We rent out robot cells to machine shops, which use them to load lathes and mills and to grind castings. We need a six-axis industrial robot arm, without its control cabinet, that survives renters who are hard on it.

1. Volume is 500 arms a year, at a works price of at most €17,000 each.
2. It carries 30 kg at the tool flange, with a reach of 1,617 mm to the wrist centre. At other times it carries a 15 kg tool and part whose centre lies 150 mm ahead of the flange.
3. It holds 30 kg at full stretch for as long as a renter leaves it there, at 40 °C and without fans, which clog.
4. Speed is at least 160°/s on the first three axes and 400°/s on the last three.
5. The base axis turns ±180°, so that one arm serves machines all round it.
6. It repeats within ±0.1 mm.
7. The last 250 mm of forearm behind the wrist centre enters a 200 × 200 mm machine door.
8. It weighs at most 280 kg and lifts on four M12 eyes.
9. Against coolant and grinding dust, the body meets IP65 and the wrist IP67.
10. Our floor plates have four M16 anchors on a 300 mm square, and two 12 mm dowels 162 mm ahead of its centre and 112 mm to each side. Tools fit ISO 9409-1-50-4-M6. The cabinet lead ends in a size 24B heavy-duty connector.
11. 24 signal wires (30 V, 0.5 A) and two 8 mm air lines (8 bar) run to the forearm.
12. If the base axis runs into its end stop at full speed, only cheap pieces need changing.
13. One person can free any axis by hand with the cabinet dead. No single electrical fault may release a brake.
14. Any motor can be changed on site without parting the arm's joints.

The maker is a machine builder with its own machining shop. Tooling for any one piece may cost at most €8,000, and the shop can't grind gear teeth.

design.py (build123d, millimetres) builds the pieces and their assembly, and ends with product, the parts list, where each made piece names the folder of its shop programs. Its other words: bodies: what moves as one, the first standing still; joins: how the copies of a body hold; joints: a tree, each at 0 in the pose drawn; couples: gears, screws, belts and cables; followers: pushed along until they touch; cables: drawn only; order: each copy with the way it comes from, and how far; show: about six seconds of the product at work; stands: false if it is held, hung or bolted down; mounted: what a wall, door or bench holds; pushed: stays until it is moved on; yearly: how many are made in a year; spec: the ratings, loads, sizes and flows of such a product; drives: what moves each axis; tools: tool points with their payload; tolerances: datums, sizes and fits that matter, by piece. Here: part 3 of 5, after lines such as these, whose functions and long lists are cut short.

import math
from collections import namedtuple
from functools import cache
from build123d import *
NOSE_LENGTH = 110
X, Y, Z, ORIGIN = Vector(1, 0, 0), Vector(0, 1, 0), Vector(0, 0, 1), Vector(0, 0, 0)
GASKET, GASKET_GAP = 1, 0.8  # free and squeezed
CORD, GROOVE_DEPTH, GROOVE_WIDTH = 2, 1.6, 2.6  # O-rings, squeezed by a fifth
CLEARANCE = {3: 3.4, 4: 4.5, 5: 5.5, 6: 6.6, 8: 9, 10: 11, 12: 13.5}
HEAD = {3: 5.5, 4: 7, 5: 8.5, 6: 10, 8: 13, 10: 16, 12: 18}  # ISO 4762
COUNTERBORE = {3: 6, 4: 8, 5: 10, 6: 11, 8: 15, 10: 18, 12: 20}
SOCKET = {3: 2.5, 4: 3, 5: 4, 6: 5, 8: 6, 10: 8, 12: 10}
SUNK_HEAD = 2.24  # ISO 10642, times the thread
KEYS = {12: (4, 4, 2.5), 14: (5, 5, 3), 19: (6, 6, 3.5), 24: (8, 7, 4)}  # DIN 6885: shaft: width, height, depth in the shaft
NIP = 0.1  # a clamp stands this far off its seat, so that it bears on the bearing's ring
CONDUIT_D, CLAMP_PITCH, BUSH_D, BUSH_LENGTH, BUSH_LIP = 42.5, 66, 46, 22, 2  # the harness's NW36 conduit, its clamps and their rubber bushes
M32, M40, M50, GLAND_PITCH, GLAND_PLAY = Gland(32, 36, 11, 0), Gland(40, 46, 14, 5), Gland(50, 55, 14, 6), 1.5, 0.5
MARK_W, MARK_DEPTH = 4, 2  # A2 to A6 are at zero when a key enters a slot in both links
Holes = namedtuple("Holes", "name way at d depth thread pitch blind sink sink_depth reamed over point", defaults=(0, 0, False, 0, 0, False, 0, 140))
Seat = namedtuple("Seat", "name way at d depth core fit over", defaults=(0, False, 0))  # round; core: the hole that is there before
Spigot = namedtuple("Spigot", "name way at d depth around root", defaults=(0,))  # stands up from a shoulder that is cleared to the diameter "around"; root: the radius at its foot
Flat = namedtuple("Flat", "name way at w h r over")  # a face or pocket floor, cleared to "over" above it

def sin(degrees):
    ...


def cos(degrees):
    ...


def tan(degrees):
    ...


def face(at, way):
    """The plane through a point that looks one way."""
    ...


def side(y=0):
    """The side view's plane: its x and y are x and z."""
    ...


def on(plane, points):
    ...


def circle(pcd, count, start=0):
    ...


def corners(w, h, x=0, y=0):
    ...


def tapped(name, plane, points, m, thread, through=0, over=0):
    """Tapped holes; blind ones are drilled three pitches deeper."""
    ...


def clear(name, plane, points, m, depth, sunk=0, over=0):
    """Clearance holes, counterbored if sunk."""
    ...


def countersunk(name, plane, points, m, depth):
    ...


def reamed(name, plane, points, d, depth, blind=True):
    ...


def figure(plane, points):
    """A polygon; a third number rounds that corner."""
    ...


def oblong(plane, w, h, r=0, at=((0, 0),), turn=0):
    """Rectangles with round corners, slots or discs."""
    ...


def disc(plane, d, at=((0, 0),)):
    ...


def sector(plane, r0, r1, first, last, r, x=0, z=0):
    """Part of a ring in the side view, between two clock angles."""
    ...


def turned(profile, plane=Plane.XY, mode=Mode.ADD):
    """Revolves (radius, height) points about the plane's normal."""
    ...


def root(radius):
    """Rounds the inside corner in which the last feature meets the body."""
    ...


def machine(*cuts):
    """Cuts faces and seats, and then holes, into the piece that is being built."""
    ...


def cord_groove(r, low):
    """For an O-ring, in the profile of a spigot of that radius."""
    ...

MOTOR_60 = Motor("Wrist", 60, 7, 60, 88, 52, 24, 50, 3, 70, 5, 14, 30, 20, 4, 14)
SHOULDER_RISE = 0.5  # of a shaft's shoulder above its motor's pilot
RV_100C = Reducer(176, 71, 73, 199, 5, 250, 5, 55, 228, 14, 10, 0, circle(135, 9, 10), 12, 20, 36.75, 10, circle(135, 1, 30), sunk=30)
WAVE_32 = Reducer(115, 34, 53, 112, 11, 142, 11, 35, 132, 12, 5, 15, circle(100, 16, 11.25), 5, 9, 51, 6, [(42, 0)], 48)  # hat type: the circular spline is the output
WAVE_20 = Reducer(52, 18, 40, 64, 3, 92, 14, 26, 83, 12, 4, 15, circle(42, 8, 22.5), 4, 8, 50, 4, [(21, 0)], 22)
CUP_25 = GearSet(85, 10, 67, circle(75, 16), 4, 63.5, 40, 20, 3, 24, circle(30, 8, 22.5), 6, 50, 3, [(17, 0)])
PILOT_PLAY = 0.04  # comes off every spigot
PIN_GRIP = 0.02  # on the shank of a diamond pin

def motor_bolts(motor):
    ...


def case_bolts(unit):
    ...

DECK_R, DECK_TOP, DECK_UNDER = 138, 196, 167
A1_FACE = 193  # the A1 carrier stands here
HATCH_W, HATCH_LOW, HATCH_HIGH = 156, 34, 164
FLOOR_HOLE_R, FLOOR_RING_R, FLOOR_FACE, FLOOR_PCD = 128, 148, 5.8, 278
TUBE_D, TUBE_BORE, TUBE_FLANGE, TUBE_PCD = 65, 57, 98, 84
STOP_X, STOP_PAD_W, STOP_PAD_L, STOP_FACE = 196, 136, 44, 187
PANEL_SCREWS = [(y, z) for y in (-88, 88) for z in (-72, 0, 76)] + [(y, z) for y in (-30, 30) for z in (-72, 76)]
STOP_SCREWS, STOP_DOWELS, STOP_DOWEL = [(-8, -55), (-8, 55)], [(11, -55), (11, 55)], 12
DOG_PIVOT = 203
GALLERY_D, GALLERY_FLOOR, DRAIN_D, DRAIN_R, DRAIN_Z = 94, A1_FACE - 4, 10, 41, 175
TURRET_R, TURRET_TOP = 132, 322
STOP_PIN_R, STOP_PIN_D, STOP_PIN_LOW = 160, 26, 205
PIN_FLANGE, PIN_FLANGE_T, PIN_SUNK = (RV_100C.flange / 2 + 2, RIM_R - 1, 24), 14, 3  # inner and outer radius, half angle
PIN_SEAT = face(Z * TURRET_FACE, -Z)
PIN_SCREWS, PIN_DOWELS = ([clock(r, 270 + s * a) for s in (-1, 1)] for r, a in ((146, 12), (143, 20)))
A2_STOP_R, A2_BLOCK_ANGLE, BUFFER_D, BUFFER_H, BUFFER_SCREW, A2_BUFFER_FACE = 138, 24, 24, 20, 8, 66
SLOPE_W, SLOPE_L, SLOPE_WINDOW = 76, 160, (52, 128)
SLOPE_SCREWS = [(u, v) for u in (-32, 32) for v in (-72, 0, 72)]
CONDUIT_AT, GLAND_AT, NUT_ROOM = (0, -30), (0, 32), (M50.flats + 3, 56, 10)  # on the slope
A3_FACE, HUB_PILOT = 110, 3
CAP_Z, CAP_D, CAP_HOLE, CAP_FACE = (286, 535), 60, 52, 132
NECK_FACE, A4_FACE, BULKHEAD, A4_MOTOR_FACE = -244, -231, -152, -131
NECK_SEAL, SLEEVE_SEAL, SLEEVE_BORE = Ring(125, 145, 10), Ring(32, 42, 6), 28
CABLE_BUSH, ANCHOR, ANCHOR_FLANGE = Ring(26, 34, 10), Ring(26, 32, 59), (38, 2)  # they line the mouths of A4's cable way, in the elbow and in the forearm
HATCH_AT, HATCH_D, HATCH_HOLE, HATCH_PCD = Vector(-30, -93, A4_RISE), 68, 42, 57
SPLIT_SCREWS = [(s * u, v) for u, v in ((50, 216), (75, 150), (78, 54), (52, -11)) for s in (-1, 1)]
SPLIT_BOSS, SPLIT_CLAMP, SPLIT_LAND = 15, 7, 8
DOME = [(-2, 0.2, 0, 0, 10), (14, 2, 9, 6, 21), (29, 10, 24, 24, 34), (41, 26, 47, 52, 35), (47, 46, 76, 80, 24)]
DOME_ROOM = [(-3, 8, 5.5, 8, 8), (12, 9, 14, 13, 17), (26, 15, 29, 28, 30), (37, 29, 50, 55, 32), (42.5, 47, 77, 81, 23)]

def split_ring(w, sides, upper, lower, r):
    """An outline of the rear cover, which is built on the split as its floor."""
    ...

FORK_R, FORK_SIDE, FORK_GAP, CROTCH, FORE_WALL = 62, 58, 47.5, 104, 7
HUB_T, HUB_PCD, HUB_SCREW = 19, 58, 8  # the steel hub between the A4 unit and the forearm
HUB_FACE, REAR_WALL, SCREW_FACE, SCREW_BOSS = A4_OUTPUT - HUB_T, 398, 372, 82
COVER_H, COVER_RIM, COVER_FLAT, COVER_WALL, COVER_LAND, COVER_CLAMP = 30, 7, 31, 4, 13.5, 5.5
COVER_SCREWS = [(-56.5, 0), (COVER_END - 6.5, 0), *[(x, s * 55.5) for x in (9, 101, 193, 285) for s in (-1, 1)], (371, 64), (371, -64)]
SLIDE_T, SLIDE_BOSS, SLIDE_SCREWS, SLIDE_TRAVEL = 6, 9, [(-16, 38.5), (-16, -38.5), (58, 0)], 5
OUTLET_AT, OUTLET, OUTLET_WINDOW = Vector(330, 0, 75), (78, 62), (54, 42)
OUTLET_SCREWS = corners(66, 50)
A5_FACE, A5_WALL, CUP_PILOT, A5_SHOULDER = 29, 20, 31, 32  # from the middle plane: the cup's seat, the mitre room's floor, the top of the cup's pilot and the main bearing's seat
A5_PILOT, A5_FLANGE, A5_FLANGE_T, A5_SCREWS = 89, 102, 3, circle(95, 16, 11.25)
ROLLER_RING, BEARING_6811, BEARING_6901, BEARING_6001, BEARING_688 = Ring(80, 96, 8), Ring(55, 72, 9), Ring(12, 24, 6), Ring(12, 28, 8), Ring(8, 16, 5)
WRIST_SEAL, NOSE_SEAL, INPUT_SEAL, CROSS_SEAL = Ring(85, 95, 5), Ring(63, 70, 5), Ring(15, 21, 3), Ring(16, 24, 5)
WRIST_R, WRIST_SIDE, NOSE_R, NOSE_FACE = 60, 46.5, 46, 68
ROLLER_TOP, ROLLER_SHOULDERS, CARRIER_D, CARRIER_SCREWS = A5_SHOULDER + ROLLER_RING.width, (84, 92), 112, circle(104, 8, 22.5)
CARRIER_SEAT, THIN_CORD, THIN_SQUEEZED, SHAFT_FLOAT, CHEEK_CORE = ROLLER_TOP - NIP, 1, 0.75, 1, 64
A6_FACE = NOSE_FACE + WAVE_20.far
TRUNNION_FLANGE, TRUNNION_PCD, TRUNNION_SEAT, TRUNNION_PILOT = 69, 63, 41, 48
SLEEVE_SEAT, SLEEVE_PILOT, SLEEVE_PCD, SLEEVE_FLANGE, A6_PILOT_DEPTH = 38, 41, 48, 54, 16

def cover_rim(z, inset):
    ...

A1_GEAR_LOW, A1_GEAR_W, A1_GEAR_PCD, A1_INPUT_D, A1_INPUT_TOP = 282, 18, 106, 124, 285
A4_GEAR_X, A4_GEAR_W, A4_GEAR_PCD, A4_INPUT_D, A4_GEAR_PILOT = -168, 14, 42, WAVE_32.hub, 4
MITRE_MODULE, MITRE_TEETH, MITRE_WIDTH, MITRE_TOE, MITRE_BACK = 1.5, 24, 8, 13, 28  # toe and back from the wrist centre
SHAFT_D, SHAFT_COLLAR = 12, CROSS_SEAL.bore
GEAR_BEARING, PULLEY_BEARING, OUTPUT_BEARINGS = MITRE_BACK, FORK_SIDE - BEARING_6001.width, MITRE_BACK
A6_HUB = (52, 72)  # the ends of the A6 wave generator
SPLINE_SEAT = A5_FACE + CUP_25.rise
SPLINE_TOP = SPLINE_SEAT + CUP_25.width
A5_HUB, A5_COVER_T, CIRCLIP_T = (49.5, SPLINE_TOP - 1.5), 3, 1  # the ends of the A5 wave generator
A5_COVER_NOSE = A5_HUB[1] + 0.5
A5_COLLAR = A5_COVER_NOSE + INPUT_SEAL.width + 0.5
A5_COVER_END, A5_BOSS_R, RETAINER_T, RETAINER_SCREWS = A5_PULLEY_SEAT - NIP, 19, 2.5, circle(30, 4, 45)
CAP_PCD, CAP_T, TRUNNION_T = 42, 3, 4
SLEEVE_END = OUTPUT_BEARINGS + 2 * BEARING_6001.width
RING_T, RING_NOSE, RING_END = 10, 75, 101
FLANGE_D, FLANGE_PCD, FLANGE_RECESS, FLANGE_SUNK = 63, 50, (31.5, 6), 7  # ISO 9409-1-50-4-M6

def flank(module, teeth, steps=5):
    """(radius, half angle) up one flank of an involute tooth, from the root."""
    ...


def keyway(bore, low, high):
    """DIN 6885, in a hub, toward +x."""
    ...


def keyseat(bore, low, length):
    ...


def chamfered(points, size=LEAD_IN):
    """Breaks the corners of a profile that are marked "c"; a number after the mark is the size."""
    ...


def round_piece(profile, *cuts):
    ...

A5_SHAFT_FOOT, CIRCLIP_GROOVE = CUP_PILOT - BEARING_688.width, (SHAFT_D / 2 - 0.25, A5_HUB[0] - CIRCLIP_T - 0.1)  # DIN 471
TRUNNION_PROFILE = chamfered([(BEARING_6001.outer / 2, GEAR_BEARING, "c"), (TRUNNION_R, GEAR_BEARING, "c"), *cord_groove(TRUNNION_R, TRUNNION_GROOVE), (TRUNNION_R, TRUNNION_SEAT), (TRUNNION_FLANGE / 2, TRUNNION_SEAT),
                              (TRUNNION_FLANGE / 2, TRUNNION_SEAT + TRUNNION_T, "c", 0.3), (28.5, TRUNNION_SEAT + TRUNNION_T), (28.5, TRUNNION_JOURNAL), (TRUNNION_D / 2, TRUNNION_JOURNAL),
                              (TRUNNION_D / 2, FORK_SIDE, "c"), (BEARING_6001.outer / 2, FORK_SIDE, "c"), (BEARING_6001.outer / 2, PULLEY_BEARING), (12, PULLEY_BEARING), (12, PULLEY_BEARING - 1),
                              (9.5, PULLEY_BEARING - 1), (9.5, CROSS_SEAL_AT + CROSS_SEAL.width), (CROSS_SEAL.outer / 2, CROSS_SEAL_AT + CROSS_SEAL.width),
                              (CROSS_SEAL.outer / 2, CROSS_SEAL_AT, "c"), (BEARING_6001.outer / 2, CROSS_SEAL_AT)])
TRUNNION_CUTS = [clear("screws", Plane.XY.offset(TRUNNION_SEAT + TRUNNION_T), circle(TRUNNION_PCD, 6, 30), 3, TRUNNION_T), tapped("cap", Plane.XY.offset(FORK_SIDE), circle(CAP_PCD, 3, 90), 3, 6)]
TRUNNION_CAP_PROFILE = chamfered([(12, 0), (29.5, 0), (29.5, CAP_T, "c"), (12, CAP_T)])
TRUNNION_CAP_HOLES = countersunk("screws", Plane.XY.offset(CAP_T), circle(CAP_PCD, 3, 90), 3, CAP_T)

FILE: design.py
BEARING_SLEEVE_PROFILE = chamfered([(12, OUTPUT_BEARINGS - 2.5), ((SLEEVE_PILOT - PILOT_PLAY) / 2, OUTPUT_BEARINGS - 2.5, "c"), ((SLEEVE_PILOT - PILOT_PLAY) / 2, SLEEVE_SEAT), (SLEEVE_FLANGE / 2, SLEEVE_SEAT, "c"),
                                    (SLEEVE_FLANGE / 2, SLEEVE_END, "c", 0.3), (BEARING_6001.outer / 2, SLEEVE_END, "c"), (BEARING_6001.outer / 2, OUTPUT_BEARINGS), (12, OUTPUT_BEARINGS)])
BEARING_SLEEVE_HOLES = clear("screws", Plane.XY.offset(SLEEVE_END), circle(SLEEVE_PCD, 4, 45), 3, SLEEVE_END - SLEEVE_SEAT)
SEAL_RING_LOW = A6_FACE - WAVE_20.near
SEAL_RING_PROFILE = chamfered([(WAVE_20.body / 2, SEAL_RING_LOW + GROOVE_WIDTH), (WAVE_20.body / 2 + GROOVE_DEPTH, SEAL_RING_LOW + GROOVE_WIDTH), (WAVE_20.body / 2 + GROOVE_DEPTH, SEAL_RING_LOW, "c", 0.3),
                               (NOSE_R, SEAL_RING_LOW, "c"), (NOSE_R, SEAL_RING_LOW + RING_T, "c", 1), (RING_NOSE / 2, SEAL_RING_LOW + RING_T), (RING_NOSE / 2, RING_END, "c"),
                               (NOSE_SEAL.outer / 2, RING_END, "c"), (NOSE_SEAL.outer / 2, RING_END - NOSE_SEAL.width), (WAVE_20.body / 2, RING_END - NOSE_SEAL.width)])

SEAL_RING_HOLES = clear("screws", Plane.XY.offset(SEAL_RING_LOW + RING_T), case_bolts(WAVE_20), WAVE_20.bolt, RING_T)
SEAL_RING_MARK = Flat("A6 zero mark", Z, Vector(0, NOSE_R + 2, SEAL_RING_LOW + RING_T - 4), MARK_W, 2 * MARK_DEPTH + 5, MARK_W / 2, 4)
TOOL_FLANGE_PROFILE = chamfered([(0, A6_FACE), (WAVE_20.output / 2, A6_FACE), (WAVE_20.output / 2, A6_FACE - 2, "c"), (FLANGE_D / 2, A6_FACE - 2, "c", 1), (FLANGE_D / 2, NOSE_LENGTH, "c", 1),
                                 (FLANGE_RECESS[0] / 2, NOSE_LENGTH, "c"), (FLANGE_RECESS[0] / 2, NOSE_LENGTH - FLANGE_RECESS[1]), (0, NOSE_LENGTH - FLANGE_RECESS[1])])
TOOL_FACE = Plane.XY.offset(NOSE_LENGTH)
TOOL_FLANGE_CUTS = [clear("screws", TOOL_FACE, WAVE_20.pattern, WAVE_20.tap, NOSE_LENGTH - A6_FACE, FLANGE_SUNK), tapped("tool", TOOL_FACE, circle(FLANGE_PCD, 4, 45), 6, 10),
                    Holes("tool dowel", Z, on(TOOL_FACE, [(0, -FLANGE_PCD / 2)]), 6, 9, blind=True, reamed=True), reamed("A6 dowel", TOOL_FACE, WAVE_20.dowel_at, WAVE_20.dowel, NOSE_LENGTH - A6_FACE, False),
                    Flat("A6 zero mark", Z, Vector(0, FLANGE_D / 2 + 2, NOSE_LENGTH - 5), MARK_W, 2 * MARK_DEPTH + 5, MARK_W / 2, 5)]
TUBE_FLANGE_T, TUBE_TOP, TUBE_GROOVE = 6, TURRET_TOP + 3, 178
CABLE_TUBE_PROFILE = chamfered([(TUBE_BORE / 2, DECK_UNDER - TUBE_FLANGE_T, "c", 2), (TUBE_FLANGE / 2, DECK_UNDER - TUBE_FLANGE_T, "c"), (TUBE_FLANGE / 2, DECK_UNDER), ((TUBE_D - PILOT_PLAY) / 2, DECK_UNDER),
                                *cord_groove((TUBE_D - PILOT_PLAY) / 2, TUBE_GROOVE), ((TUBE_D - PILOT_PLAY) / 2, TUBE_TOP, "c", 1), (TUBE_BORE / 2, TUBE_TOP, "c", 1.5)])
CABLE_TUBE_HOLES = clear("screws", face(Z * (DECK_UNDER - TUBE_FLANGE_T), -Z), circle(TUBE_PCD, 4, 45), 5, TUBE_FLANGE_T)
SLEEVE_LENGTH, SLEEVE_RIM = BULKHEAD + SLEEVE_SEAL.width + 2 - A4_FACE, 22
CABLE_SLEEVE_PROFILE = chamfered([(SLEEVE_BORE / 2, -3, "c", 1), (SLEEVE_RIM - PILOT_PLAY, -3, "c", 0.3), (SLEEVE_RIM - PILOT_PLAY, -GROOVE_DEPTH), (SLEEVE_RIM - GROOVE_WIDTH, -GROOVE_DEPTH),
                                  (SLEEVE_RIM - GROOVE_WIDTH, 0), (SLEEVE_SEAL.bore / 2, 0), (SLEEVE_SEAL.bore / 2, SLEEVE_LENGTH, "c", 0.8), (SLEEVE_BORE / 2, SLEEVE_LENGTH, "c", 0.8)])
HUB_R, HUB_TOP = NECK_SEAL.bore / 2, Plane.XY.offset(HUB_T)
A4_HUB_PROFILE = chamfered([(SLEEVE_BORE / 2, 3), (SLEEVE_RIM, 3), (SLEEVE_RIM, 0, "c", 0.3), (WAVE_32.output / 2, 0), (WAVE_32.output / 2, -HUB_PILOT, "c"), (HUB_R, -HUB_PILOT, "c", 1),
                            (HUB_R, HUB_T - GROOVE_DEPTH, "c", 0.3), (HUB_R - GROOVE_WIDTH, HUB_T - GROOVE_DEPTH), (HUB_R - GROOVE_WIDTH, HUB_T), (SLEEVE_BORE / 2, HUB_T, "c")])
A4_HUB_CUTS = [clear("screws", HUB_TOP, WAVE_32.pattern, WAVE_32.tap, HUB_T, 6), tapped("forearm", HUB_TOP, circle(HUB_PCD, 8, 22.5), HUB_SCREW, HUB_T, HUB_T),
               reamed("dowel", HUB_TOP, WAVE_32.dowel_at, WAVE_32.dowel, HUB_T, False)]
A5_TOP, A5_GROOVE, A5_JOURNAL = FORK_SIDE + A5_FLANGE_T, FORK_GAP + 1.2, ROLLER_TOP - 5
A5_COVER_RIM = A5_TOP + 0.15  # clear of the housing, so that the cover's screws clamp the circular spline
A5_CORD_SEAT = A5_COVER_RIM - 0.8 * THIN_CORD
A5_R, SPLINE_R, A5_BORE, JOURNAL_R = (A5_PILOT - PILOT_PLAY) / 2, CUP_25.spline / 2, CUP_25.pilot + 0.2, ROLLER_RING.bore / 2
CHEEK_SPIGOT = [(WRIST_SEAL.bore / 2, FORK_GAP), (A5_R, FORK_GAP, "c", 0.3), *cord_groove(A5_R, A5_GROOVE), (A5_R, FORK_SIDE), (A5_FLANGE / 2, FORK_SIDE), (A5_FLANGE / 2, A5_TOP)]  # of both housings
CHEEK_HOLES = countersunk("screws", Plane.XY.offset(A5_TOP), A5_SCREWS, 3, A5_FLANGE_T)
CLAMP_RING_SCREWS, CLAMP_RING_LOW = circle(75, 8, 11.25), A5_SHOULDER - 2
A5_HOUSING_PROFILE = chamfered([(A5_BORE / 2, A5_JOURNAL), (JOURNAL_R, A5_JOURNAL, "c", 0.3), (JOURNAL_R, ROLLER_TOP), (WRIST_SEAL.bore / 2, ROLLER_TOP, "c", 0.8), *CHEEK_SPIGOT,
                                (SPLINE_R + 1.3 * THIN_CORD, A5_TOP), (SPLINE_R + 1.3 * THIN_CORD, A5_CORD_SEAT), (SPLINE_R, A5_CORD_SEAT, "c", 0.2), (SPLINE_R, SPLINE_SEAT), (A5_BORE / 2, SPLINE_SEAT, "c", 0.3)])
A5_HOUSING_CUTS = [CHEEK_HOLES, tapped("circular spline", Plane.XY.offset(SPLINE_SEAT), CUP_25.case_pattern, CUP_25.bolt, 8.2),
                   clear("clamp ring", Plane.XY.offset(SPLINE_SEAT), CLAMP_RING_SCREWS, 3, SPLINE_SEAT - A5_JOURNAL, 6.5)]
CLAMP_RING_TOP = A5_JOURNAL - 2 * NIP
CLAMP_RING_PROFILE = chamfered([(A5_BORE / 2, CLAMP_RING_LOW, "c", 0.3), (ROLLER_SHOULDERS[0] / 2, CLAMP_RING_LOW, "c", 0.3), (ROLLER_SHOULDERS[0] / 2, A5_SHOULDER), (JOURNAL_R - PILOT_PLAY, A5_SHOULDER),
                                (JOURNAL_R - PILOT_PLAY, CLAMP_RING_TOP, "c", 0.3), (A5_BORE / 2, CLAMP_RING_TOP)])
CLAMP_RING_HOLES = tapped("screws", Plane.XY.offset(CLAMP_RING_TOP), CLAMP_RING_SCREWS, 3, CLAMP_RING_TOP - CLAMP_RING_LOW, CLAMP_RING_TOP - CLAMP_RING_LOW)
CARRIER_PLAY = 0.16  # its seat is milled, and centres only the lip seal
SEAL_CARRIER_PROFILE = chamfered([(ROLLER_SHOULDERS[1] / 2, ROLLER_TOP), ((CARRIER_D - CARRIER_PLAY) / 2, ROLLER_TOP, "c"), ((CARRIER_D - CARRIER_PLAY) / 2, WRIST_SIDE, "c", 0.3), (WRIST_SEAL.outer / 2, WRIST_SIDE, "c"),
                                  (WRIST_SEAL.outer / 2, WRIST_SIDE - WRIST_SEAL.width), (ROLLER_SHOULDERS[1] / 2, WRIST_SIDE - WRIST_SEAL.width)])
SEAL_CARRIER_HOLES = clear("screws", Plane.XY.offset(WRIST_SIDE), CARRIER_SCREWS, 3, WRIST_SIDE - ROLLER_TOP, 3.2)
SUPPORT_END = TRUNNION_SEAT + 0.6
SUPPORT_HOUSING_PROFILE = chamfered([(BEARING_6811.outer / 2, SUPPORT_END, "c"), (WRIST_SEAL.bore / 2, SUPPORT_END, "c", 0.8), *CHEEK_SPIGOT, (BEARING_6811.outer / 2, A5_TOP, "c")])
A5_COVER_PROFILE = chamfered([(INPUT_SEAL.outer / 2, A5_COVER_NOSE, "c", 0.3), (SPLINE_R, A5_COVER_NOSE), (SPLINE_R, A5_COVER_RIM), (A5_PILOT / 2, A5_COVER_RIM),
                              (A5_PILOT / 2, SPLINE_TOP + A5_COVER_T, "c"), (A5_BOSS_R, SPLINE_TOP + A5_COVER_T), (A5_BOSS_R, A5_COVER_END, "c"), (BEARING_6901.outer / 2, A5_COVER_END, "c"),
                              (BEARING_6901.outer / 2, A5_COLLAR), (INPUT_SEAL.outer / 2 - 0.4, A5_COLLAR), (INPUT_SEAL.outer / 2 - 0.4, A5_COVER_NOSE + INPUT_SEAL.width), (INPUT_SEAL.outer / 2, A5_COVER_NOSE + INPUT_SEAL.width)])
A5_COVER_SEAT = Spigot("circular spline's seat", -Z, Z * A5_COVER_NOSE, 2 * A5_BOSS_R, SPLINE_TOP - A5_COVER_NOSE, CUP_25.spline)
A5_COVER_CUTS = [countersunk("screws", Plane.XY.offset(SPLINE_TOP + A5_COVER_T), CUP_25.case_pattern, CUP_25.bolt, A5_COVER_T), tapped("retainer", Plane.XY.offset(A5_COVER_END), RETAINER_SCREWS, 3, 6.2)]
RETAINER_PROFILE = chamfered([(INPUT_SEAL.outer / 2, 0), (A5_BOSS_R, 0), (A5_BOSS_R, RETAINER_T, "c", 0.3), (INPUT_SEAL.outer / 2, RETAINER_T)])
RETAINER_HOLES = countersunk("screws", Plane.XY.offset(RETAINER_T), RETAINER_SCREWS, 3, RETAINER_T)
BUSH_R, ANCHOR_R, TONGUE = CABLE_BUSH.outer / 2 + 0.04, ANCHOR.outer / 2 + 0.025, 13  # both are pressed in; the leads are clipped to the anchor's tongue
CABLE_BUSH_PROFILE = chamfered([(CABLE_BUSH.bore / 2, 0, 3), (BUSH_R, 0, "c"), (BUSH_R, CABLE_BUSH.width, "c"), (CABLE_BUSH.bore / 2, CABLE_BUSH.width, 3)])
ANCHOR_SEAT_END, TONGUE_R = HUB_FACE - SCREW_FACE, ANCHOR.outer / 2 - 0.5
CABLE_ANCHOR_PROFILE = chamfered([(ANCHOR.bore / 2, NIP, 3), (ANCHOR_FLANGE[0] / 2, NIP, "c"), (ANCHOR_FLANGE[0] / 2, ANCHOR_FLANGE[1] + NIP), (ANCHOR_R, ANCHOR_FLANGE[1] + NIP), (ANCHOR_R, ANCHOR_SEAT_END - 2),
                                  (TONGUE_R, ANCHOR_SEAT_END), (TONGUE_R, ANCHOR.width, "c", 0.3), (ANCHOR.bore / 2, ANCHOR.width, 1.5)])
TONGUE_CUT = Flat("tongue", -X, Z * (ANCHOR.width - TONGUE + 12), 56, 24, 10, TONGUE_R + 0.5)


def make_trunnion():
    return round_piece(TRUNNION_PROFILE, *TRUNNION_CUTS)


def make_trunnion_cap():
    return round_piece(TRUNNION_CAP_PROFILE, TRUNNION_CAP_HOLES)


def make_bearing_sleeve():
    return round_piece(BEARING_SLEEVE_PROFILE, BEARING_SLEEVE_HOLES)


def make_seal_ring():
    return round_piece(SEAL_RING_PROFILE, SEAL_RING_HOLES, SEAL_RING_MARK)


def make_tool_flange():
    return round_piece(TOOL_FLANGE_PROFILE, *TOOL_FLANGE_CUTS)


def make_cable_tube():
    return round_piece(CABLE_TUBE_PROFILE, CABLE_TUBE_HOLES)


def make_cable_sleeve():
    return round_piece(CABLE_SLEEVE_PROFILE)


def make_a4_hub():
    return round_piece(A4_HUB_PROFILE, *A4_HUB_CUTS)


def make_a5_housing():
    return round_piece(A5_HOUSING_PROFILE, *A5_HOUSING_CUTS)


def make_a5_cover():
    return round_piece(A5_COVER_PROFILE, A5_COVER_SEAT, *A5_COVER_CUTS)


def make_bearing_retainer():
    return round_piece(RETAINER_PROFILE, RETAINER_HOLES)


def make_clamp_ring():
    return round_piece(CLAMP_RING_PROFILE, CLAMP_RING_HOLES)


def make_seal_carrier():
    return round_piece(SEAL_CARRIER_PROFILE, SEAL_CARRIER_HOLES)


def make_support_housing():
    return round_piece(SUPPORT_HOUSING_PROFILE, CHEEK_HOLES)


def make_cable_bush():
    return round_piece(CABLE_BUSH_PROFILE)


def make_cable_anchor():
    return round_piece(CABLE_ANCHOR_PROFILE, TONGUE_CUT)


# ================================================================ caps, plates, gaskets and brackets
PLATE_T = 4
ROUND_COVER_T, ROUND_COVER_SUNK = 5, 2.5
ROUND_COVER_PROFILE = chamfered([(0, 0), (HATCH_D / 2, 0), (HATCH_D / 2, ROUND_COVER_T, "c", 1), (0, ROUND_COVER_T)])
ROUND_COVER_HOLES = clear("screws", Plane.XY.offset(ROUND_COVER_T), circle(HATCH_PCD, 8, 22.5), 4, ROUND_COVER_T, ROUND_COVER_SUNK)
CAP_GRIP = 0.35
ARM_CAP_PROFILE = chamfered([(0, 0), (CAP_HOLE / 2 - 1.3, 0, 0.7), (CAP_HOLE / 2 - 1.2, -7), (CAP_HOLE / 2 - 0.2, -7), (CAP_HOLE / 2 + CAP_GRIP, -2.9), (CAP_HOLE / 2 + CAP_GRIP, 0), (CAP_D / 2, 0), (CAP_D / 2, 2.5, "c", 1), (0, 2.5)])
PANEL_SIZE, PANEL_CENTRE = (192, 166), (0, 2)
MAIN_PLUG_AT, MAIN_PLUG_FLANGE, MAIN_PLUG_HOLE, MAIN_PLUG_SCREWS = (0, -37), (140, 43), (112, 35), (130, 32)  # heavy-duty connector, size 24B
USER_SOCKET_AT, AIR_AT, EARTH_AT = (-62, 48), [(-69, 12), (-50, 12)], (-40, 60)
RESCUE_AT = (-22, 58)  # the socket for an outside 24 V supply
SOCKET_THREAD, AIR_THREAD, RESCUE_THREAD, FINE_PITCH = 20, 14, 14, 1
BOARD_AT, BOARD, BOARD_T, STANDOFF, STANDOFF_D = (20, 22), (104, 40), 1.6, 12, 4.2
BOARD_HOLES = [(u, v) for u in (-46, 6, 46) for v in (-12, 12)]
BOARD_R, BOARD_PLUG_AT = 2, (-29.5, 10)
BUTTONS, BUTTON_HOLE = [(12 * k - 36, 0) for k in range(7)], 5
LID, LID_H, LID_POCKET = (120, 52), 8, (98, 32)
LID_SCREWS = [(u, v) for u in (-54, 0, 54) for v in (-21, 21)]
BATTERY, BATTERY_AT, PAD_T, PAD_GAP = (52, 18, 16), (31, 53), 3, 2
Saddle = namedtuple("Saddle", "span height t width pitch m crown")
BATTERY_STRAP, HARNESS_CLAMP = Saddle(BATTERY[0] + 2, BATTERY[2] + PAD_GAP, 1, 10, 72, 3, 1), Saddle(BUSH_D, BUSH_D, 2, BUSH_LENGTH, CLAMP_PITCH, 6, BUSH_D / 2 - 2)
OUTLET_SOCKET_AT, OUTLET_AIR_AT = (12, 0), [(-15, -10), (-15, 10)]
SLIDE_H, SLIDE_HALF = SLIDE_BOSS + SLIDE_T, MOTOR_60.frame / 2
SLIDE, SLIDE_MIDDLE = (98, 92), 19


def shifted(points, by):
    return [(u + by[0], v + by[1]) for u, v in points]


def fine(name, points, d):
    return Holes(name, Z, on(Plane.XY.offset(PLATE_T), points), d, PLATE_T, PLATE_T, FINE_PITCH)


def plate_taps(name, points, m, t=PLATE_T):
    return tapped(name, Plane.XY.offset(t), points, m, t, t)


def flat_piece(outline, t, windows=(), holes=(), cuts=()):
    """Cut from sheet; holes are (diameter, places)."""
    with BuildPart() as part:
        extrude(outline, t, dir=Z)
        for window in (*windows, *(disc(Plane.XY, d, places) for d, places in holes)):
            extrude(window, t, dir=Z, mode=Mode.SUBTRACT)
        machine(*cuts)
    return part.part


PANEL_CUTS = [plate_taps("main connector", corners(*MAIN_PLUG_SCREWS, *MAIN_PLUG_AT), 4), plate_taps("button cover", shifted(LID_SCREWS, BOARD_AT), 3), plate_taps("earth", [EARTH_AT], 5),
              plate_taps("battery strap", shifted([(-BATTERY_STRAP.pitch / 2, 0), (BATTERY_STRAP.pitch / 2, 0)], BATTERY_AT), 3), fine("user socket", [USER_SOCKET_AT], SOCKET_THREAD), fine("air", AIR_AT, AIR_THREAD),
              fine("rescue socket", [RESCUE_AT], RESCUE_THREAD), Holes("standoffs", Z, on(Plane.XY.offset(PLATE_T), shifted(BOARD_HOLES, BOARD_AT)), STANDOFF_D, PLATE_T)]
BOTTOM_PLATE_HOLES = countersunk("screws", Plane.XY.offset(PLATE_T), circle(FLOOR_PCD, 8, 22.5), 5, PLATE_T)
OUTLET_CUTS = [fine("user socket", [OUTLET_SOCKET_AT], SOCKET_THREAD), fine("air", OUTLET_AIR_AT, AIR_THREAD)]
SLIDE_CUTS = [*(Flat("seat beside the boss", -Z, Vector(SLIDE_MIDDLE, s * (SLIDE_HALF + 12), SLIDE_BOSS), SLIDE[0] + 24, 24, 10, SLIDE_BOSS) for s in (-1, 1)),
              Flat("seat ahead of the boss", -Z, Vector(SLIDE_HALF + 24, 0, SLIDE_BOSS), 48, 90, 10, SLIDE_BOSS),
              *(Flat("slot", -Z, Vector(u, v, SLIDE_H + 0.3), CLEARANCE[5] + SLIDE_TRAVEL, CLEARANCE[5], CLEARANCE[5] / 2, SLIDE_T + 0.3) for u, v in SLIDE_SCREWS),
              Seat("motor pilot", -Z, ORIGIN, MOTOR_60.pilot, SLIDE_H + 0.3, 0, True), tapped("motor", face(ORIGIN, -Z), motor_bolts(MOTOR_60), MOTOR_60.bolt, 10.5)]
LID_CUTS = [Flat("pocket", -Z, Z * (LID_H - 2), *LID_POCKET, 6, LID_H - 2), clear("screws", face(ORIGIN, -Z), LID_SCREWS, 3, LID_H)]


def make_round_cover():
    return round_piece(ROUND_COVER_PROFILE, ROUND_COVER_HOLES)


def make_arm_cap():
    return round_piece(ARM_CAP_PROFILE)


def make_bottom_plate():
    return flat_piece(disc(Plane.XY, 2 * FLOOR_RING_R - 2), PLATE_T, cuts=[BOTTOM_PLATE_HOLES])


def make_bottom_gasket():
    return flat_piece(disc(Plane.XY, 2 * FLOOR_RING_R - 2), GASKET, [disc(Plane.XY, 2 * FLOOR_HOLE_R + 2)], [(CLEARANCE[5], circle(FLOOR_PCD, 8, 22.5))])


def make_electrical_plate():
    return flat_piece(oblong(Plane.XY, *PANEL_SIZE, 6, [PANEL_CENTRE]), PLATE_T, [oblong(Plane.XY, *MAIN_PLUG_HOLE, 3, [MAIN_PLUG_AT])],
                      [(CLEARANCE[5], PANEL_SCREWS), (BUTTON_HOLE, shifted(BUTTONS, BOARD_AT))], PANEL_CUTS)


def make_panel_gasket():
    return flat_piece(oblong(Plane.XY, *PANEL_SIZE, 6, [PANEL_CENTRE]), GASKET, [oblong(Plane.XY, HATCH_W, HATCH_HIGH - HATCH_LOW, 10, [PANEL_CENTRE])], [(CLEARANCE[5], PANEL_SCREWS)])


def make_connector_gasket():
    return flat_piece(oblong(Plane.XY, *MAIN_PLUG_FLANGE, 4), GASKET, [oblong(Plane.XY, *MAIN_PLUG_HOLE, 3)], [(CLEARANCE[4], corners(*MAIN_PLUG_SCREWS))])


def make_button_cover():
    return flat_piece(oblong(Plane.XY, *LID, 5), LID_H, cuts=LID_CUTS)


def make_button_gasket():
    return flat_piece(oblong(Plane.XY, *LID, 5), GASKET, [oblong(Plane.XY, *LID_POCKET, 6)], [(CLEARANCE[3], LID_SCREWS)])


def make_brake_board():
    return flat_piece(oblong(Plane.XY, *BOARD, BOARD_R), BOARD_T, holes=[(3.2, BOARD_HOLES)])


def make_turret_plate():
    return flat_piece(oblong(Plane.XY, SLOPE_W - 1, SLOPE_L, 6), PLATE_T, holes=[(CLEARANCE[4], SLOPE_SCREWS), (M50.d + GLAND_PLAY, [CONDUIT_AT]), (M40.d + GLAND_PLAY, [GLAND_AT])])


def make_turret_gasket():
    return flat_piece(oblong(Plane.XY, SLOPE_W - 1, SLOPE_L, 6), GASKET, [oblong(Plane.XY, *SLOPE_WINDOW, 12), oblong(Plane.XY, *NUT_ROOM, [CONDUIT_AT])], [(CLEARANCE[4], SLOPE_SCREWS)])


def make_round_gasket():
    return flat_piece(disc(Plane.XY, HATCH_D), GASKET, [disc(Plane.XY, HATCH_HOLE)], [(CLEARANCE[4], circle(HATCH_PCD, 8, 22.5))])


def make_outlet_plate():
    return flat_piece(oblong(Plane.XY, *OUTLET, 7), PLATE_T, holes=[(CLEARANCE[4], OUTLET_SCREWS)], cuts=OUTLET_CUTS)


def make_outlet_gasket():
    return flat_piece(oblong(Plane.XY, *OUTLET, 7), GASKET, [oblong(Plane.XY, *OUTLET_WINDOW, 8)], [(CLEARANCE[4], OUTLET_SCREWS)])


def make_side_gasket():
    return flat_piece(cover_rim(0, 0.3), GASKET, [cover_rim(0, COVER_LAND), disc(Plane.XY, A5_FLANGE + 2)], [(CLEARANCE[4], COVER_SCREWS)])


def make_elbow_gasket():
    rim, room = (split_ring(0, *row[1:]) for row in (DOME[0], DOME_ROOM[0]))
    return flat_piece(rim, GASKET, [room - disc(Plane.XY, SPLIT_BOSS, SPLIT_SCREWS)], [(CLEARANCE[5], SPLIT_SCREWS)])


def slide_outline():
    return oblong(Plane.XY, *SLIDE, 5, [(SLIDE_MIDDLE, 0)])


def make_sliding_flange():
    return flat_piece(slide_outline(), SLIDE_H, cuts=SLIDE_CUTS)


def make_bearing_plate():
    return flat_piece(disc(Plane.XY, SLEEVE_FLANGE + 0.4), CAP_T, [disc(Plane.XY, 24)], [(CLEARANCE[3], circle(SLEEVE_PCD, 4, 45))])


def saddle_end(s):
    return s.pitch / 2 + 1.5 * s.m + 0.5


def saddle(s):
    """A strap with a foot at each end, which is bent at a radius of its thickness."""
    inner, end, t = s.span / 2, saddle_end(s), s.t
    over = [(end, t), (inner + t, t, t), (inner + t, s.height + t, s.crown + t)]
    under = [(inner, s.height, s.crown), (inner, 0, 2 * t), (end, 0)]
    flip = lambda points: [(-p[0], *p[1:]) for p in points[::-1]]
    with BuildPart() as part:
        extrude(figure(side(), over + flip(over) + flip(under) + under), s.width / 2, both=True)
        machine(clear("screws", Plane.XY.offset(t), [(-s.pitch / 2, 0), (s.pitch / 2, 0)], s.m, t))
    return part.part


def make_battery_strap():
    return saddle(BATTERY_STRAP)


def make_harness_clamp():
    return saddle(HARNESS_CLAMP)


# ---------------------------------------------------------------- the A1 stop, whose dog swings aside to give the full 180 degrees
# The controller stops each axis short of its stop. The dog lands on a buffer at 181.5 degrees, and on the bracket's corner at 183.4.
BRACKET, BRACKET_H, BRACKET_FLOOR, BRACKET_GAP, BRACKET_SUNK = (40, 132), 33, 12, 73, 10.5
DOG_H, DOG_NOSE, DOG_HUB, DOG_REACH, DOG_W, DOG_PIN, DOG_SWING, DOG_BUFFER_AT = 29.8, 15, 28, 62, 18, 12, 36, 21
BRACKET_TOP, BRACKET_DECK = Plane.XY.offset(BRACKET_H), Plane.XY.offset(BRACKET_FLOOR)
DOG_BUFFERS = [(DOG_PIVOT - STOP_X - DOG_BUFFER_AT * cos(DOG_SWING) + aside * sin(DOG_SWING), s * (DOG_BUFFER_AT * sin(DOG_SWING) + aside * cos(DOG_SWING)))
               for aside in [(DOG_W + BUFFER_D) / 2] for s in (-1, 1)]
BRACKET_CUTS = [Flat("gap", Z, Z * BRACKET_FLOOR, BRACKET[0] + 24, BRACKET_GAP, 10, BRACKET_H - BRACKET_FLOOR), *(Seat("buffer's nook", Z, p, BUFFER_D + 3, BRACKET_H - BRACKET_FLOOR) for p in on(BRACKET_TOP, DOG_BUFFERS)),
                clear("screws", BRACKET_TOP, STOP_SCREWS, 10, BRACKET_H, BRACKET_SUNK), reamed("dowels", BRACKET_TOP, STOP_DOWELS, STOP_DOWEL, BRACKET_H, False),
                tapped("pivot", BRACKET_DECK, [(DOG_PIVOT - STOP_X, 0)], 10, BRACKET_FLOOR, BRACKET_FLOOR), tapped("buffers", BRACKET_DECK, DOG_BUFFERS, BUFFER_SCREW, BRACKET_FLOOR, BRACKET_FLOOR)]
DOG_CUTS = [Flat("nose", Z, Vector(-DOG_HUB / 2 - 30, 0, DOG_NOSE), 60, DOG_HUB + 24, 10, DOG_H - DOG_NOSE), Holes("pivot", Z, [Z * DOG_H], DOG_PIN, DOG_H, reamed=True)]
PIN_ROOT, PIN_UNDER = 3, PIN_SEAT.offset(PIN_FLANGE_T)
PIN_HOLES = [clear("screws", PIN_UNDER, PIN_SCREWS, 12, PIN_FLANGE_T, PIN_SUNK), reamed("dowels", PIN_UNDER, PIN_DOWELS, STOP_DOWEL, PIN_FLANGE_T, False)]


def pin_flange_outline():
    inner, outer, half = PIN_FLANGE
    with BuildSketch() as sketch:
        add(sector(Plane.XY, inner, outer, 270 - half, 270 + half, 5))
        with Locations((-STOP_PIN_R, 0)):
            Circle(STOP_PIN_D / 2 + PIN_ROOT + 0.5)
        fillet(sketch.vertices().filter_by(lambda v: 1 < abs(v.Y) < STOP_PIN_D), 10)
    return sketch.sketch


def make_stop_pin():
    r, foot = STOP_PIN_D / 2, PIN_UNDER.origin.Z
    with BuildPart() as part:
        extrude(Plane.XY.offset(foot) * pin_flange_outline(), PIN_FLANGE_T, dir=Z)
        turned(chamfered([(0, STOP_PIN_LOW), (r, STOP_PIN_LOW, "c"), (r, foot + 1), (0, foot + 1)]), face(X * -STOP_PIN_R, Z))
        root(PIN_ROOT)
        machine(*PIN_HOLES)
    return part.part


def make_stop_bracket():
    return flat_piece(oblong(Plane.XY, *BRACKET, 4), BRACKET_H, cuts=BRACKET_CUTS)


def dog_outline():
    with BuildSketch() as sketch:
        Circle(DOG_HUB / 2)
        SlotCenterPoint(((DOG_W / 2 - DOG_REACH) / 2, 0), (0, 0), DOG_W)
        fillet(sketch.vertices().filter_by(lambda v: -DOG_HUB / 2 < v.X < -1), 7)
    return sketch.sketch


def make_stop_dog():
    return flat_piece(dog_outline(), DOG_H, cuts=DOG_CUTS)


# ================================================================ bought parts
def hexagon(plane, across_flats, turn=0):
    with BuildSketch(plane) as sketch:
        RegularPolygon(across_flats / 2, 6, major_radius=False, rotation=turn)
    return sketch.sketch


def shank(m, length):
    tip = min(0.12 * m, 0.6)
    return [(m / 2, tip - length), (m / 2 - tip, -length), (0, -length)]


def socketed(profile, top, across_flats, depth):
    with BuildPart() as part:
        turned(profile)
        extrude(hexagon(Plane.XY.offset(top), across_flats), -depth, mode=Mode.SUBTRACT)
    return part.part

def make_screw(m, length):
    return socketed([(0, m), (HEAD[m] / 2 - m / 10, m), (HEAD[m] / 2, 0.9 * m), (HEAD[m] / 2, 0), (m / 2, 0), *shank(m, length)], m, SOCKET[m], 0.55 * m)


def make_sunk_screw(m, length):
    return socketed([(0, 0), (SUNK_HEAD * m / 2, 0), (m / 2, (1 - SUNK_HEAD) * m / 2), *shank(m, length)], 0, 0.62 * m, 0.44 * m)


def make_set_screw(m, length):
    return socketed([(0, 0), (m / 2, 0), *shank(m, length)], 0, m / 2, 0.39 * length)


PIVOT_THREAD = 16


def make_pivot_screw():
    """ISO 7379 shoulder screw, 12 x 30, M10."""
    r, top = DOG_PIN / 2 - 0.025, DOG_H + 0.2
    return socketed([(0, top + 9), (8, top + 9), (9, top + 8), (9, top), (r, top), (r, 0), (5, 0), *shank(10, PIVOT_THREAD)], top + 9, 6, 5)


def tube(bore, outer, height, low=0):
    return round_piece([(bore / 2, low), (outer / 2, low), (outer / 2, low + height), (bore / 2, low + height)])


NUT_H, LUG_T, LUG_TIP, SERRATED_T = 4.7, 1, Vector(17, 0, 3), 0.6
WASHERS = {5: (5.3, 10, 1), 8: (8.4, 16, 1.6)}  # ISO 7089: bore, outside, thickness


def make_washer(m):
    return tube(*WASHERS[m])


def make_serrated_washer():
    """Its teeth bite through paint; they are drawn flat."""
    with BuildPart() as part:
        add(tube(*WASHERS[5][:2], SERRATED_T))
        with PolarLocations(WASHERS[5][1] / 2, 10):
            Box(2.4, 0.8, 3 * SERRATED_T, mode=Mode.SUBTRACT)
    return part.part


def make_sealing_washer():
    return tube(4.6, *WASHERS[5][1:])


def make_dowel(d, length):
    return round_piece(chamfered([(0, 0), (d / 2, 0, "c"), (d / 2, length, "c"), (0, length)], d / 10))


def make_diamond_pin(d, length):
    """A round shank, and a head as long as it is thick, which bears on two lands and floats along x"""
    r, grip, land, shank = (d - PILOT_PLAY) / 2, (d + PIN_GRIP) / 2, d / 4, length - d
    half, neck = [(land / 2, r), (land / 2 + r * tan(30), 0), (land / 2, -r)], Plane.XY.offset(shank)
    with BuildPart() as part:
        turned(chamfered([(0, 0), (grip, 0, "c"), (grip, shank), (r, shank), (r, length, "c"), (0, length)], d / 10))
        extrude(disc(neck, 2 * d) - figure(neck, [*half, *((-x, -y) for x, y in half)]), d, mode=Mode.SUBTRACT)
    return part.part


def make_circlip():
    with BuildPart() as part:
        extrude(disc(Plane.XY, 14.6, [(-0.2, 0)]) + disc(Plane.XY, 3.4, [(7.2, -2.2), (7.2, 2.2)]), CIRCLIP_T)
        extrude(disc(Plane.XY, 2 * CIRCLIP_GROOVE[0]) + oblong(Plane.XY, 10, 1.4, 0, [(5, 0)]) + disc(Plane.XY, 1.7, [(7.4, -2.2), (7.4, 2.2)]), CIRCLIP_T, mode=Mode.SUBTRACT)
    return part.part


def make_nut():
    with BuildPart() as part:
        extrude(hexagon(Plane.XY, 8), NUT_H)
        Hole(2.5)
    return part.part


def make_earth_lug():
    """Its barrel points to +x."""
    with BuildPart() as part:
        extrude(disc(Plane.XY, 10) + oblong(Plane.XY, 12, 5, 0, [(6, 0)]), LUG_T)
        Hole(2.65)
        extrude(disc(face(LUG_TIP, X), 2 * LUG_TIP.Z - 0.4), -9)
    return part.part


def make_standoff():
    return tube(3, STANDOFF_D, STANDOFF)


def make_key(bore, length):
    """DIN 6885 A; it lies toward +x, from z = 0 to its length."""
    width, height, depth = KEYS[bore]
    with BuildPart() as part:
        extrude(oblong(face((bore / 2 - depth, 0, length / 2), X), width, length, width / 2), height)
    return part.part


def make_o_ring(bore, cord):
    with BuildPart() as part:
        Torus((bore + cord) / 2, cord / 2)
    return part.part


def make_lip_seal(ring):
    """Its open side, which faces the grease, looks toward +z."""
    r, out, w = ring.bore / 2, ring.outer / 2, ring.width
    t = (out - r) / 4
    return round_piece([(r + t / 2, 0), (out, 0), (out, w), (out - t, w), (out - t, w / 4), (r + 2 * t, w / 4), (r + 2 * t, 0.9 * w), (r + t / 2, 0.9 * w), (r - 0.1, 0.7 * w), (r + t / 2, 0.45 * w)])


def raceway(r, width, depth):
    return [(r, width / 2 - 2 * depth), (r - depth, width / 2), (r, width / 2 + 2 * depth)] if depth else []


def make_inner_ring(ring, groove=0):
    r, out = ring.bore / 2, ring.bore / 2 + 0.16 * (ring.outer - ring.bore)
    return round_piece(chamfered([(r, 0, "c"), (out, 0), *raceway(out, ring.width, groove), (out, ring.width), (r, ring.width, "c")], 0.3))


def make_outer_ring(ring, groove=0):
    step = 0.16 * (ring.outer - ring.bore)
    r, out, w = ring.bore / 2 + step + 0.04, ring.outer / 2, ring.width
    return round_piece(chamfered([(r, 0.3), (out - step, 0.3), (out - step, 0), (out, 0, "c"), (out, w, "c"), (out - step, w), (out - step, w - 0.3), (r, w - 0.3), *raceway(r, w, groove)[::-1]], 0.3))


# ---------------------------------------------------------------- servo motors: the face at z = 0, the shaft toward +z, the plugs toward +x
def motor_plugs(m):
    """Where the power lead and the encoder lead end."""
    return Vector(m.body / 2 + m.plug, 0, -0.6 * m.length), Vector(m.cap / 2 + 0.85 * m.plug, 0, -m.length - m.cap_length / 2)


def motor_inside(m):
    """Radius of the room and of the air gap; where the stator begins and ends, and where the brake begins."""
    return (m.stator or 0.82 * m.body) / 2, (m.rotor or 0.46 * m.body) / 2, -m.flange - 0.07 * m.length, -0.68 * m.length, -0.76 * m.length


def socket_box(tip, size, root):
    foot = face((root, 0, tip.Z), X)
    extrude(oblong(foot, size, size, size / 10), tip.X - root - 0.3 * size)
    extrude(disc(foot, 0.58 * size), tip.X - root)
    extrude(disc(foot, size / 8, corners(0.72 * size, 0.72 * size)), tip.X - root - 0.25 * size)


def make_motor_housing(m):
    room, _, front, _, brake = motor_inside(m)
    groove = HEAD[m.bolt] + 2
    with BuildPart() as part:
        extrude(oblong(Plane.XY, m.frame, m.frame, m.frame / 2 - (m.pcd / 2 + m.bolt - m.frame / 2) / (math.sqrt(2) - 1)), -m.flange)
        if m.neck:
            extrude(disc(Plane.XY.offset(-m.flange), m.body - 2), -m.neck)
        with BuildSketch(Plane.XY.offset(-m.flange - m.neck)):
            RectangleRounded(m.body, m.body, m.body / 6)
            with PolarLocations(m.pcd / 2 + groove / 2, 4, 45):
                RectangleRounded(2 * groove, groove, groove / 2 - 0.1, mode=Mode.SUBTRACT)
        extrude(amount=m.flange + m.neck - m.length)
        for z in (front - m.neck, brake):  # the seams of the end shield and of the brake
            seam = Plane.XY.offset(z)
            extrude(oblong(seam, m.body + 2, m.body + 2) - oblong(seam, m.body - 1.2, m.body - 1.2, m.body / 6), -1, mode=Mode.SUBTRACT)
        turned([(0, 0), (m.pilot / 2 - PILOT_PLAY / 2, 0), (m.pilot / 2 - PILOT_PLAY / 2, m.pilot_height), (0, m.pilot_height)])
        socket_box(motor_plugs(m)[0], m.plug, m.body / 2 - 1)
        neck = m.shaft / 2 + 3.05
        turned([(0, m.pilot_height), (neck, m.pilot_height), (neck, front + 2), (room, front + 2), (room, 3 - m.length), (neck, 3 - m.length), (neck, -m.length), (0, -m.length)], mode=Mode.SUBTRACT)
        machine(clear("screws", Plane.XY, motor_bolts(m), m.bolt, m.flange))
    return part.part


def make_motor_stator(m):
    room, gap, front, rear, _ = motor_inside(m)
    return tube(2 * gap + 1, 2 * room, front - rear, rear)


def make_motor_brake(m):
    room, _, _, _, front = motor_inside(m)
    return tube(m.shaft + 6.2, 2 * room, front + m.length - 3, 3 - m.length)


def motor_key(m):
    """Where the key begins on the shaft."""
    return m.shaft_length - m.key - 1


def motor_thread(m):
    return tapped("shaft", Plane.XY.offset(m.shaft_length), [(0, 0)], m.tap, 2.5 * m.tap)


def make_motor_rotor(m):
    _, gap, front, rear, _ = motor_inside(m)
    r, neck, shoulder, tail = m.shaft / 2, m.shaft / 2 + 3, m.pilot_height + SHOULDER_RISE, -m.length - m.cap_length / 3
    return round_piece([(0, m.shaft_length), (r - 0.5, m.shaft_length), (r, m.shaft_length - 0.5), (r, shoulder), (neck, shoulder), (neck, front), (gap, front), (gap, rear), (neck, rear), (neck, tail), (0, tail)],
                       keyseat(m.shaft, motor_key(m), m.key), motor_thread(m))


def make_motor_encoder(m):
    top, low, neck = -m.length, -m.length - m.cap_length, m.shaft / 2 + 3.1
    with BuildPart() as part:
        turned([(neck, top), (m.cap / 2, top), (m.cap / 2 - 1, low, 3), (0, low), (0, top - m.cap_length / 3 - 1), (neck, top - m.cap_length / 3 - 1)])
        ribs = circle(m.cap * 0.93, 4, 45)
        extrude(disc(Plane.XY.offset(top), m.cap / 8, ribs), 5 - m.cap_length)
        extrude(disc(Plane.XY.offset(low), m.cap / 9, ribs), 5, mode=Mode.SUBTRACT)
        extrude(disc(Plane.XY.offset(low + 5), m.cap / 14, ribs), -3)
        socket_box(motor_plugs(m)[1], 0.72 * m.plug, m.cap / 2 - 6)
    return part.part


# ---------------------------------------------------------------- reducers: the output face at z = 0, the input toward -z
def main_bearings(unit):
    """Width, and where each ring begins: two angular-contact rings, or one crossed roller ring."""
    if unit.hub:
        return (12, [-unit.far + 8]) if unit is WAVE_32 else (unit.thread - unit.front, [-unit.thread - 4])
    width = round(unit.length / 6)
    return width, [-unit.front - 8 - width, 4 - unit.length]


def drum_radius(unit):
    """Of what turns in the main bearing."""
    return unit.output / 2 - 5.5 * (unit is WAVE_32)


def make_main_bearing(unit):
    return tube(2 * drum_radius(unit) + 0.06, 2 * drum_radius(unit) + 8, main_bearings(unit)[0])


def case_holes(unit):
    return clear("screws", Plane.XY.offset(-unit.near), case_bolts(unit), unit.bolt, unit.far - unit.near, unit.sunk)


def make_reducer_case(unit):
    r, body, (width, rings) = drum_radius(unit), (unit.body - PILOT_PLAY) / 2, main_bearings(unit)
    front = [(r + 0.15, -unit.front), (body, -unit.front), (body, -unit.near)] if unit.front < unit.near else [(r + 0.15, -unit.near)]
    wall, shaft = -unit.length, unit.hub / 2 + 0.03
    back = [(shaft, wall), (shaft, wall + 3.3), (r + 0.15, wall + 3.3)] if unit.hub else [(r + 0.15, wall)]
    with BuildPart() as part:
        turned([*front, (unit.flange / 2, -unit.near), (unit.flange / 2, -unit.far), (body, -unit.far), (body, wall), *back])
        for z in rings:
            turned([(r, z), (r + 4, z), (r + 4, z + width), (r, z + width)], mode=Mode.SUBTRACT)
        machine(case_holes(unit))
    return part.part


def output_threads(unit):
    return tapped("output", Plane.XY, unit.pattern, unit.tap, unit.thread)


def output_holes(unit):
    return output_threads(unit), reamed("dowel", Plane.XY, unit.dowel_at, unit.dowel, unit.dowel, False)


def carrier_rings(unit):
    """The O-rings in an output's face: one keeps the grease from the screws; on A1 a second keeps water from them."""
    return [GALLERY_D + 2, unit.output - 12] if unit is RV_100C else [4 * round(unit.bore / 4) + 8]


def face_grooves(unit):
    return [((ring + CORD + s * GROOVE_WIDTH) / 2, z) for ring in carrier_rings(unit) for s, z in ((-1, 0), (-1, -GROOVE_DEPTH), (1, -GROOVE_DEPTH), (1, 0))]


def make_carrier(unit):
    r, bore = (unit.output - PILOT_PLAY) / 2, unit.bore / 2
    back = [(48, 1 - unit.length), (48, 15 - unit.length), (bore, 15 - unit.length)] if unit is RV_100C else [(bore, 1 - unit.length)]
    return round_piece([(bore, 0), *face_grooves(unit), (r - 0.5, 0), (r, -0.5), (r, 1 - unit.length), *back], *output_holes(unit))


def make_a6_flexspline():
    unit = WAVE_20
    r, block, rim = (unit.output - PILOT_PLAY) / 2, -unit.thread - 5, 3.5 - unit.length
    return round_piece([(unit.bore / 2, 0), *face_grooves(unit), (r - 0.3, 0), (r, -0.3), (r, rim), (r - 1, rim), (r - 1, block), (unit.bore / 2, block)], *output_holes(unit))


def make_a6_wave_generator():
    (low, top), r, cam, rim = (z - A6_FACE for z in A6_HUB), WAVE_20.hub / 2, WAVE_20.output / 2 - 1.07, 3.4 - WAVE_20.length
    with BuildPart() as part:
        turned([(SHAFT_D / 2, top), (r, top), (r, rim + 8.6), (cam, rim + 8.6), (cam, rim), (r, rim), (r, low), (SHAFT_D / 2, low)])
        keyway(SHAFT_D, low, top)
    return part.part


HAT_R, HAT_TEETH, HAT_BRIM = 41, (-9, -21), -33  # the A4 flexspline
A4_INPUT_END = A4_FACE - A4_GEAR_X - A4_GEAR_PILOT
A4_INPUT_THREADS = tapped("gear", face(Z * A4_INPUT_END, -Z), circle(A4_GEAR_PCD, 6), 3, 7)
A1_INPUT_THREADS = tapped("gear", face(Z * (A1_FACE - A1_INPUT_TOP), -Z), circle(A1_GEAR_PCD, 6), 6, 13)


def make_a4_circular_spline():
    unit = WAVE_32
    r, drum, step, back = (unit.output - PILOT_PLAY) / 2, drum_radius(unit), 0.3 - unit.near, HAT_BRIM + 2
    return round_piece([(unit.bore / 2, 0), (r - 0.5, 0), (r, -0.5), (r, step), (drum, step), (drum, back), (HAT_R + 0.1, back), (HAT_R + 0.1, HAT_TEETH[0] + 1),
                        (unit.hub / 2 + 0.03, HAT_TEETH[0] + 1), (unit.hub / 2 + 0.03, -3), (unit.bore / 2, -3)], *output_holes(unit))


def make_a4_flexspline():
    brim = drum_radius(WAVE_32) + 0.15
    return round_piece([(HAT_R - 0.7, HAT_TEETH[0]), (HAT_R, HAT_TEETH[0]), (HAT_R, HAT_BRIM), (brim, HAT_BRIM), (brim, HAT_BRIM - 0.7), (HAT_R - 0.7, HAT_BRIM - 0.7)])


def make_a4_wave_generator():
    r, bore, cam, collar = (A4_INPUT_D - PILOT_PLAY) / 2, WAVE_32.bore / 2 + 1, HAT_R - 0.75, 3.4 - WAVE_32.length
    return round_piece([(bore, -3.1), (r, -3.1), (r, HAT_TEETH[0]), (cam, HAT_TEETH[0]), (cam, HAT_TEETH[1]), (r + 2, HAT_TEETH[1]), (r + 2, collar), (r, collar),
                        (r, A4_INPUT_END + 0.3), (r - 0.3, A4_INPUT_END), (bore, A4_INPUT_END)], A4_INPUT_THREADS)


# The A5 gear set is drawn from the forearm's middle plane.
CUP_R, CUP_FLOOR = CUP_25.cup / 2, A5_FACE + CUP_25.foot
CUP_HOLES = clear("screws", Plane.XY.offset(CUP_FLOOR), CUP_25.pattern, CUP_25.tap, CUP_25.foot)


def make_a5_circular_spline():
    r, pilot = SPLINE_R - PILOT_PLAY / 4, CUP_25.pilot / 2
    return round_piece(chamfered([(CUP_R + 0.1, SPLINE_SEAT - 3), (pilot, SPLINE_SEAT - 3), (pilot, SPLINE_SEAT), (r, SPLINE_SEAT, "c"), (r, SPLINE_TOP, "c"), (CUP_R + 0.1, SPLINE_TOP)], 0.3),
                       clear("screws", Plane.XY.offset(SPLINE_TOP), CUP_25.case_pattern, CUP_25.bolt, CUP_25.width))


def make_a5_flexspline():
    bore, boss, wall = CUP_25.bore / 2, CUP_25.boss / 2, 0.6
    return round_piece([(bore, A5_FACE), (boss, A5_FACE), (boss, CUP_FLOOR - wall), (CUP_R, CUP_FLOOR - wall), (CUP_R, A5_HUB[1]), (CUP_R - wall, A5_HUB[1]), (CUP_R - wall, CUP_FLOOR), (bore, CUP_FLOOR)],
                       CUP_HOLES, reamed("dowel", Plane.XY.offset(CUP_FLOOR), CUP_25.dowel_at, CUP_25.dowel, CUP_25.foot, False))


def make_a5_wave_generator():
    low, top = A5_HUB
    with BuildPart() as part:
        turned([(SHAFT_D / 2, low), (13, low), (13, SPLINE_SEAT), (CUP_R - 0.65, SPLINE_SEAT), (CUP_R - 0.65, top), (SHAFT_D / 2, top)])
        keyway(SHAFT_D, low, top)
    return part.part


def make_a1_input():
    low, flange, top, bore = 14.8 - RV_100C.length, -RV_100C.length - 2, A1_FACE - A1_INPUT_TOP, TUBE_D / 2 + 1.5
    r = (A1_INPUT_D - PILOT_PLAY) / 2
    return round_piece([(bore, low), (47.95, low), (47.95, flange), (r, flange), (r, top + 0.5), (r - 0.5, top), (bore, top)], A1_INPUT_THREADS)


INPUT_CLAMP = 26


def make_input_gear(unit, m, distance):
    """On the shaft of a motor whose face lies that far behind the output face."""
    low, end, top = m.pilot_height + SHOULDER_RISE - distance, m.shaft_length + 1 - distance, -0.4 * unit.length
    hub, stem, seat = m.shaft / 2 + 8, unit.bore / 2 - 0.5, end + INPUT_CLAMP
    with BuildPart() as part:
        turned([(m.shaft / 2, low), (hub, low), (hub, end + 10), (stem, end + 18), (stem, top), (COUNTERBORE[m.tap] / 2, top), (COUNTERBORE[m.tap] / 2, seat), (CLEARANCE[m.tap] / 2, seat),
                (CLEARANCE[m.tap] / 2, end), (m.shaft / 2, end)])
        keyway(m.shaft, low, end)
    return part.part


def make_mitre_gear():
    """Its apex at the origin, a tooth toward +x."""
    pitch = MITRE_MODULE * MITRE_TEETH / 2
    cone = pitch * math.sqrt(2)
    toe = 1 - MITRE_WIDTH / cone
    rows = flank(MITRE_MODULE, MITRE_TEETH * math.sqrt(2), 4)
    heel = lambda r, a: Vector(pitch + (r * cos(a) - cone) * cos(45), r * sin(a), pitch - (r * cos(a) - cone) * cos(45))
    section_at = lambda k: Wire.make_polygon([heel(r, a) * k for r, a in [(rows[0][0] - 0.4, -rows[0][1]), *((r, -0.95 * a) for r, a in rows[1:]), *((r, 0.95 * a) for r, a in rows[:0:-1]), (rows[0][0] - 0.4, rows[0][1])]])
    root, back = heel(rows[0][0], 0), heel(rows[0][0] - 3, 0)
    with BuildPart() as part:
        turned([(SHAFT_D / 2, MITRE_TOE), (root.X * toe - 0.5, MITRE_TOE), (root.X * toe, root.Z * toe), (root.X, root.Z), (back.X, back.Z), (back.X, MITRE_BACK - 4.5),
                (SHAFT_COLLAR / 2 + 0.5, MITRE_BACK - 4.5), (SHAFT_COLLAR / 2 + 0.5, MITRE_BACK), (SHAFT_D / 2 + 0.3, MITRE_BACK), (SHAFT_D / 2, MITRE_BACK - 0.3)])
        with PolarLocations(0, MITRE_TEETH):
            add(Solid.make_loft([section_at(toe + 0.01), section_at(0.995)], True))
        keyway(SHAFT_D, MITRE_TOE, MITRE_BACK)
    return part.part
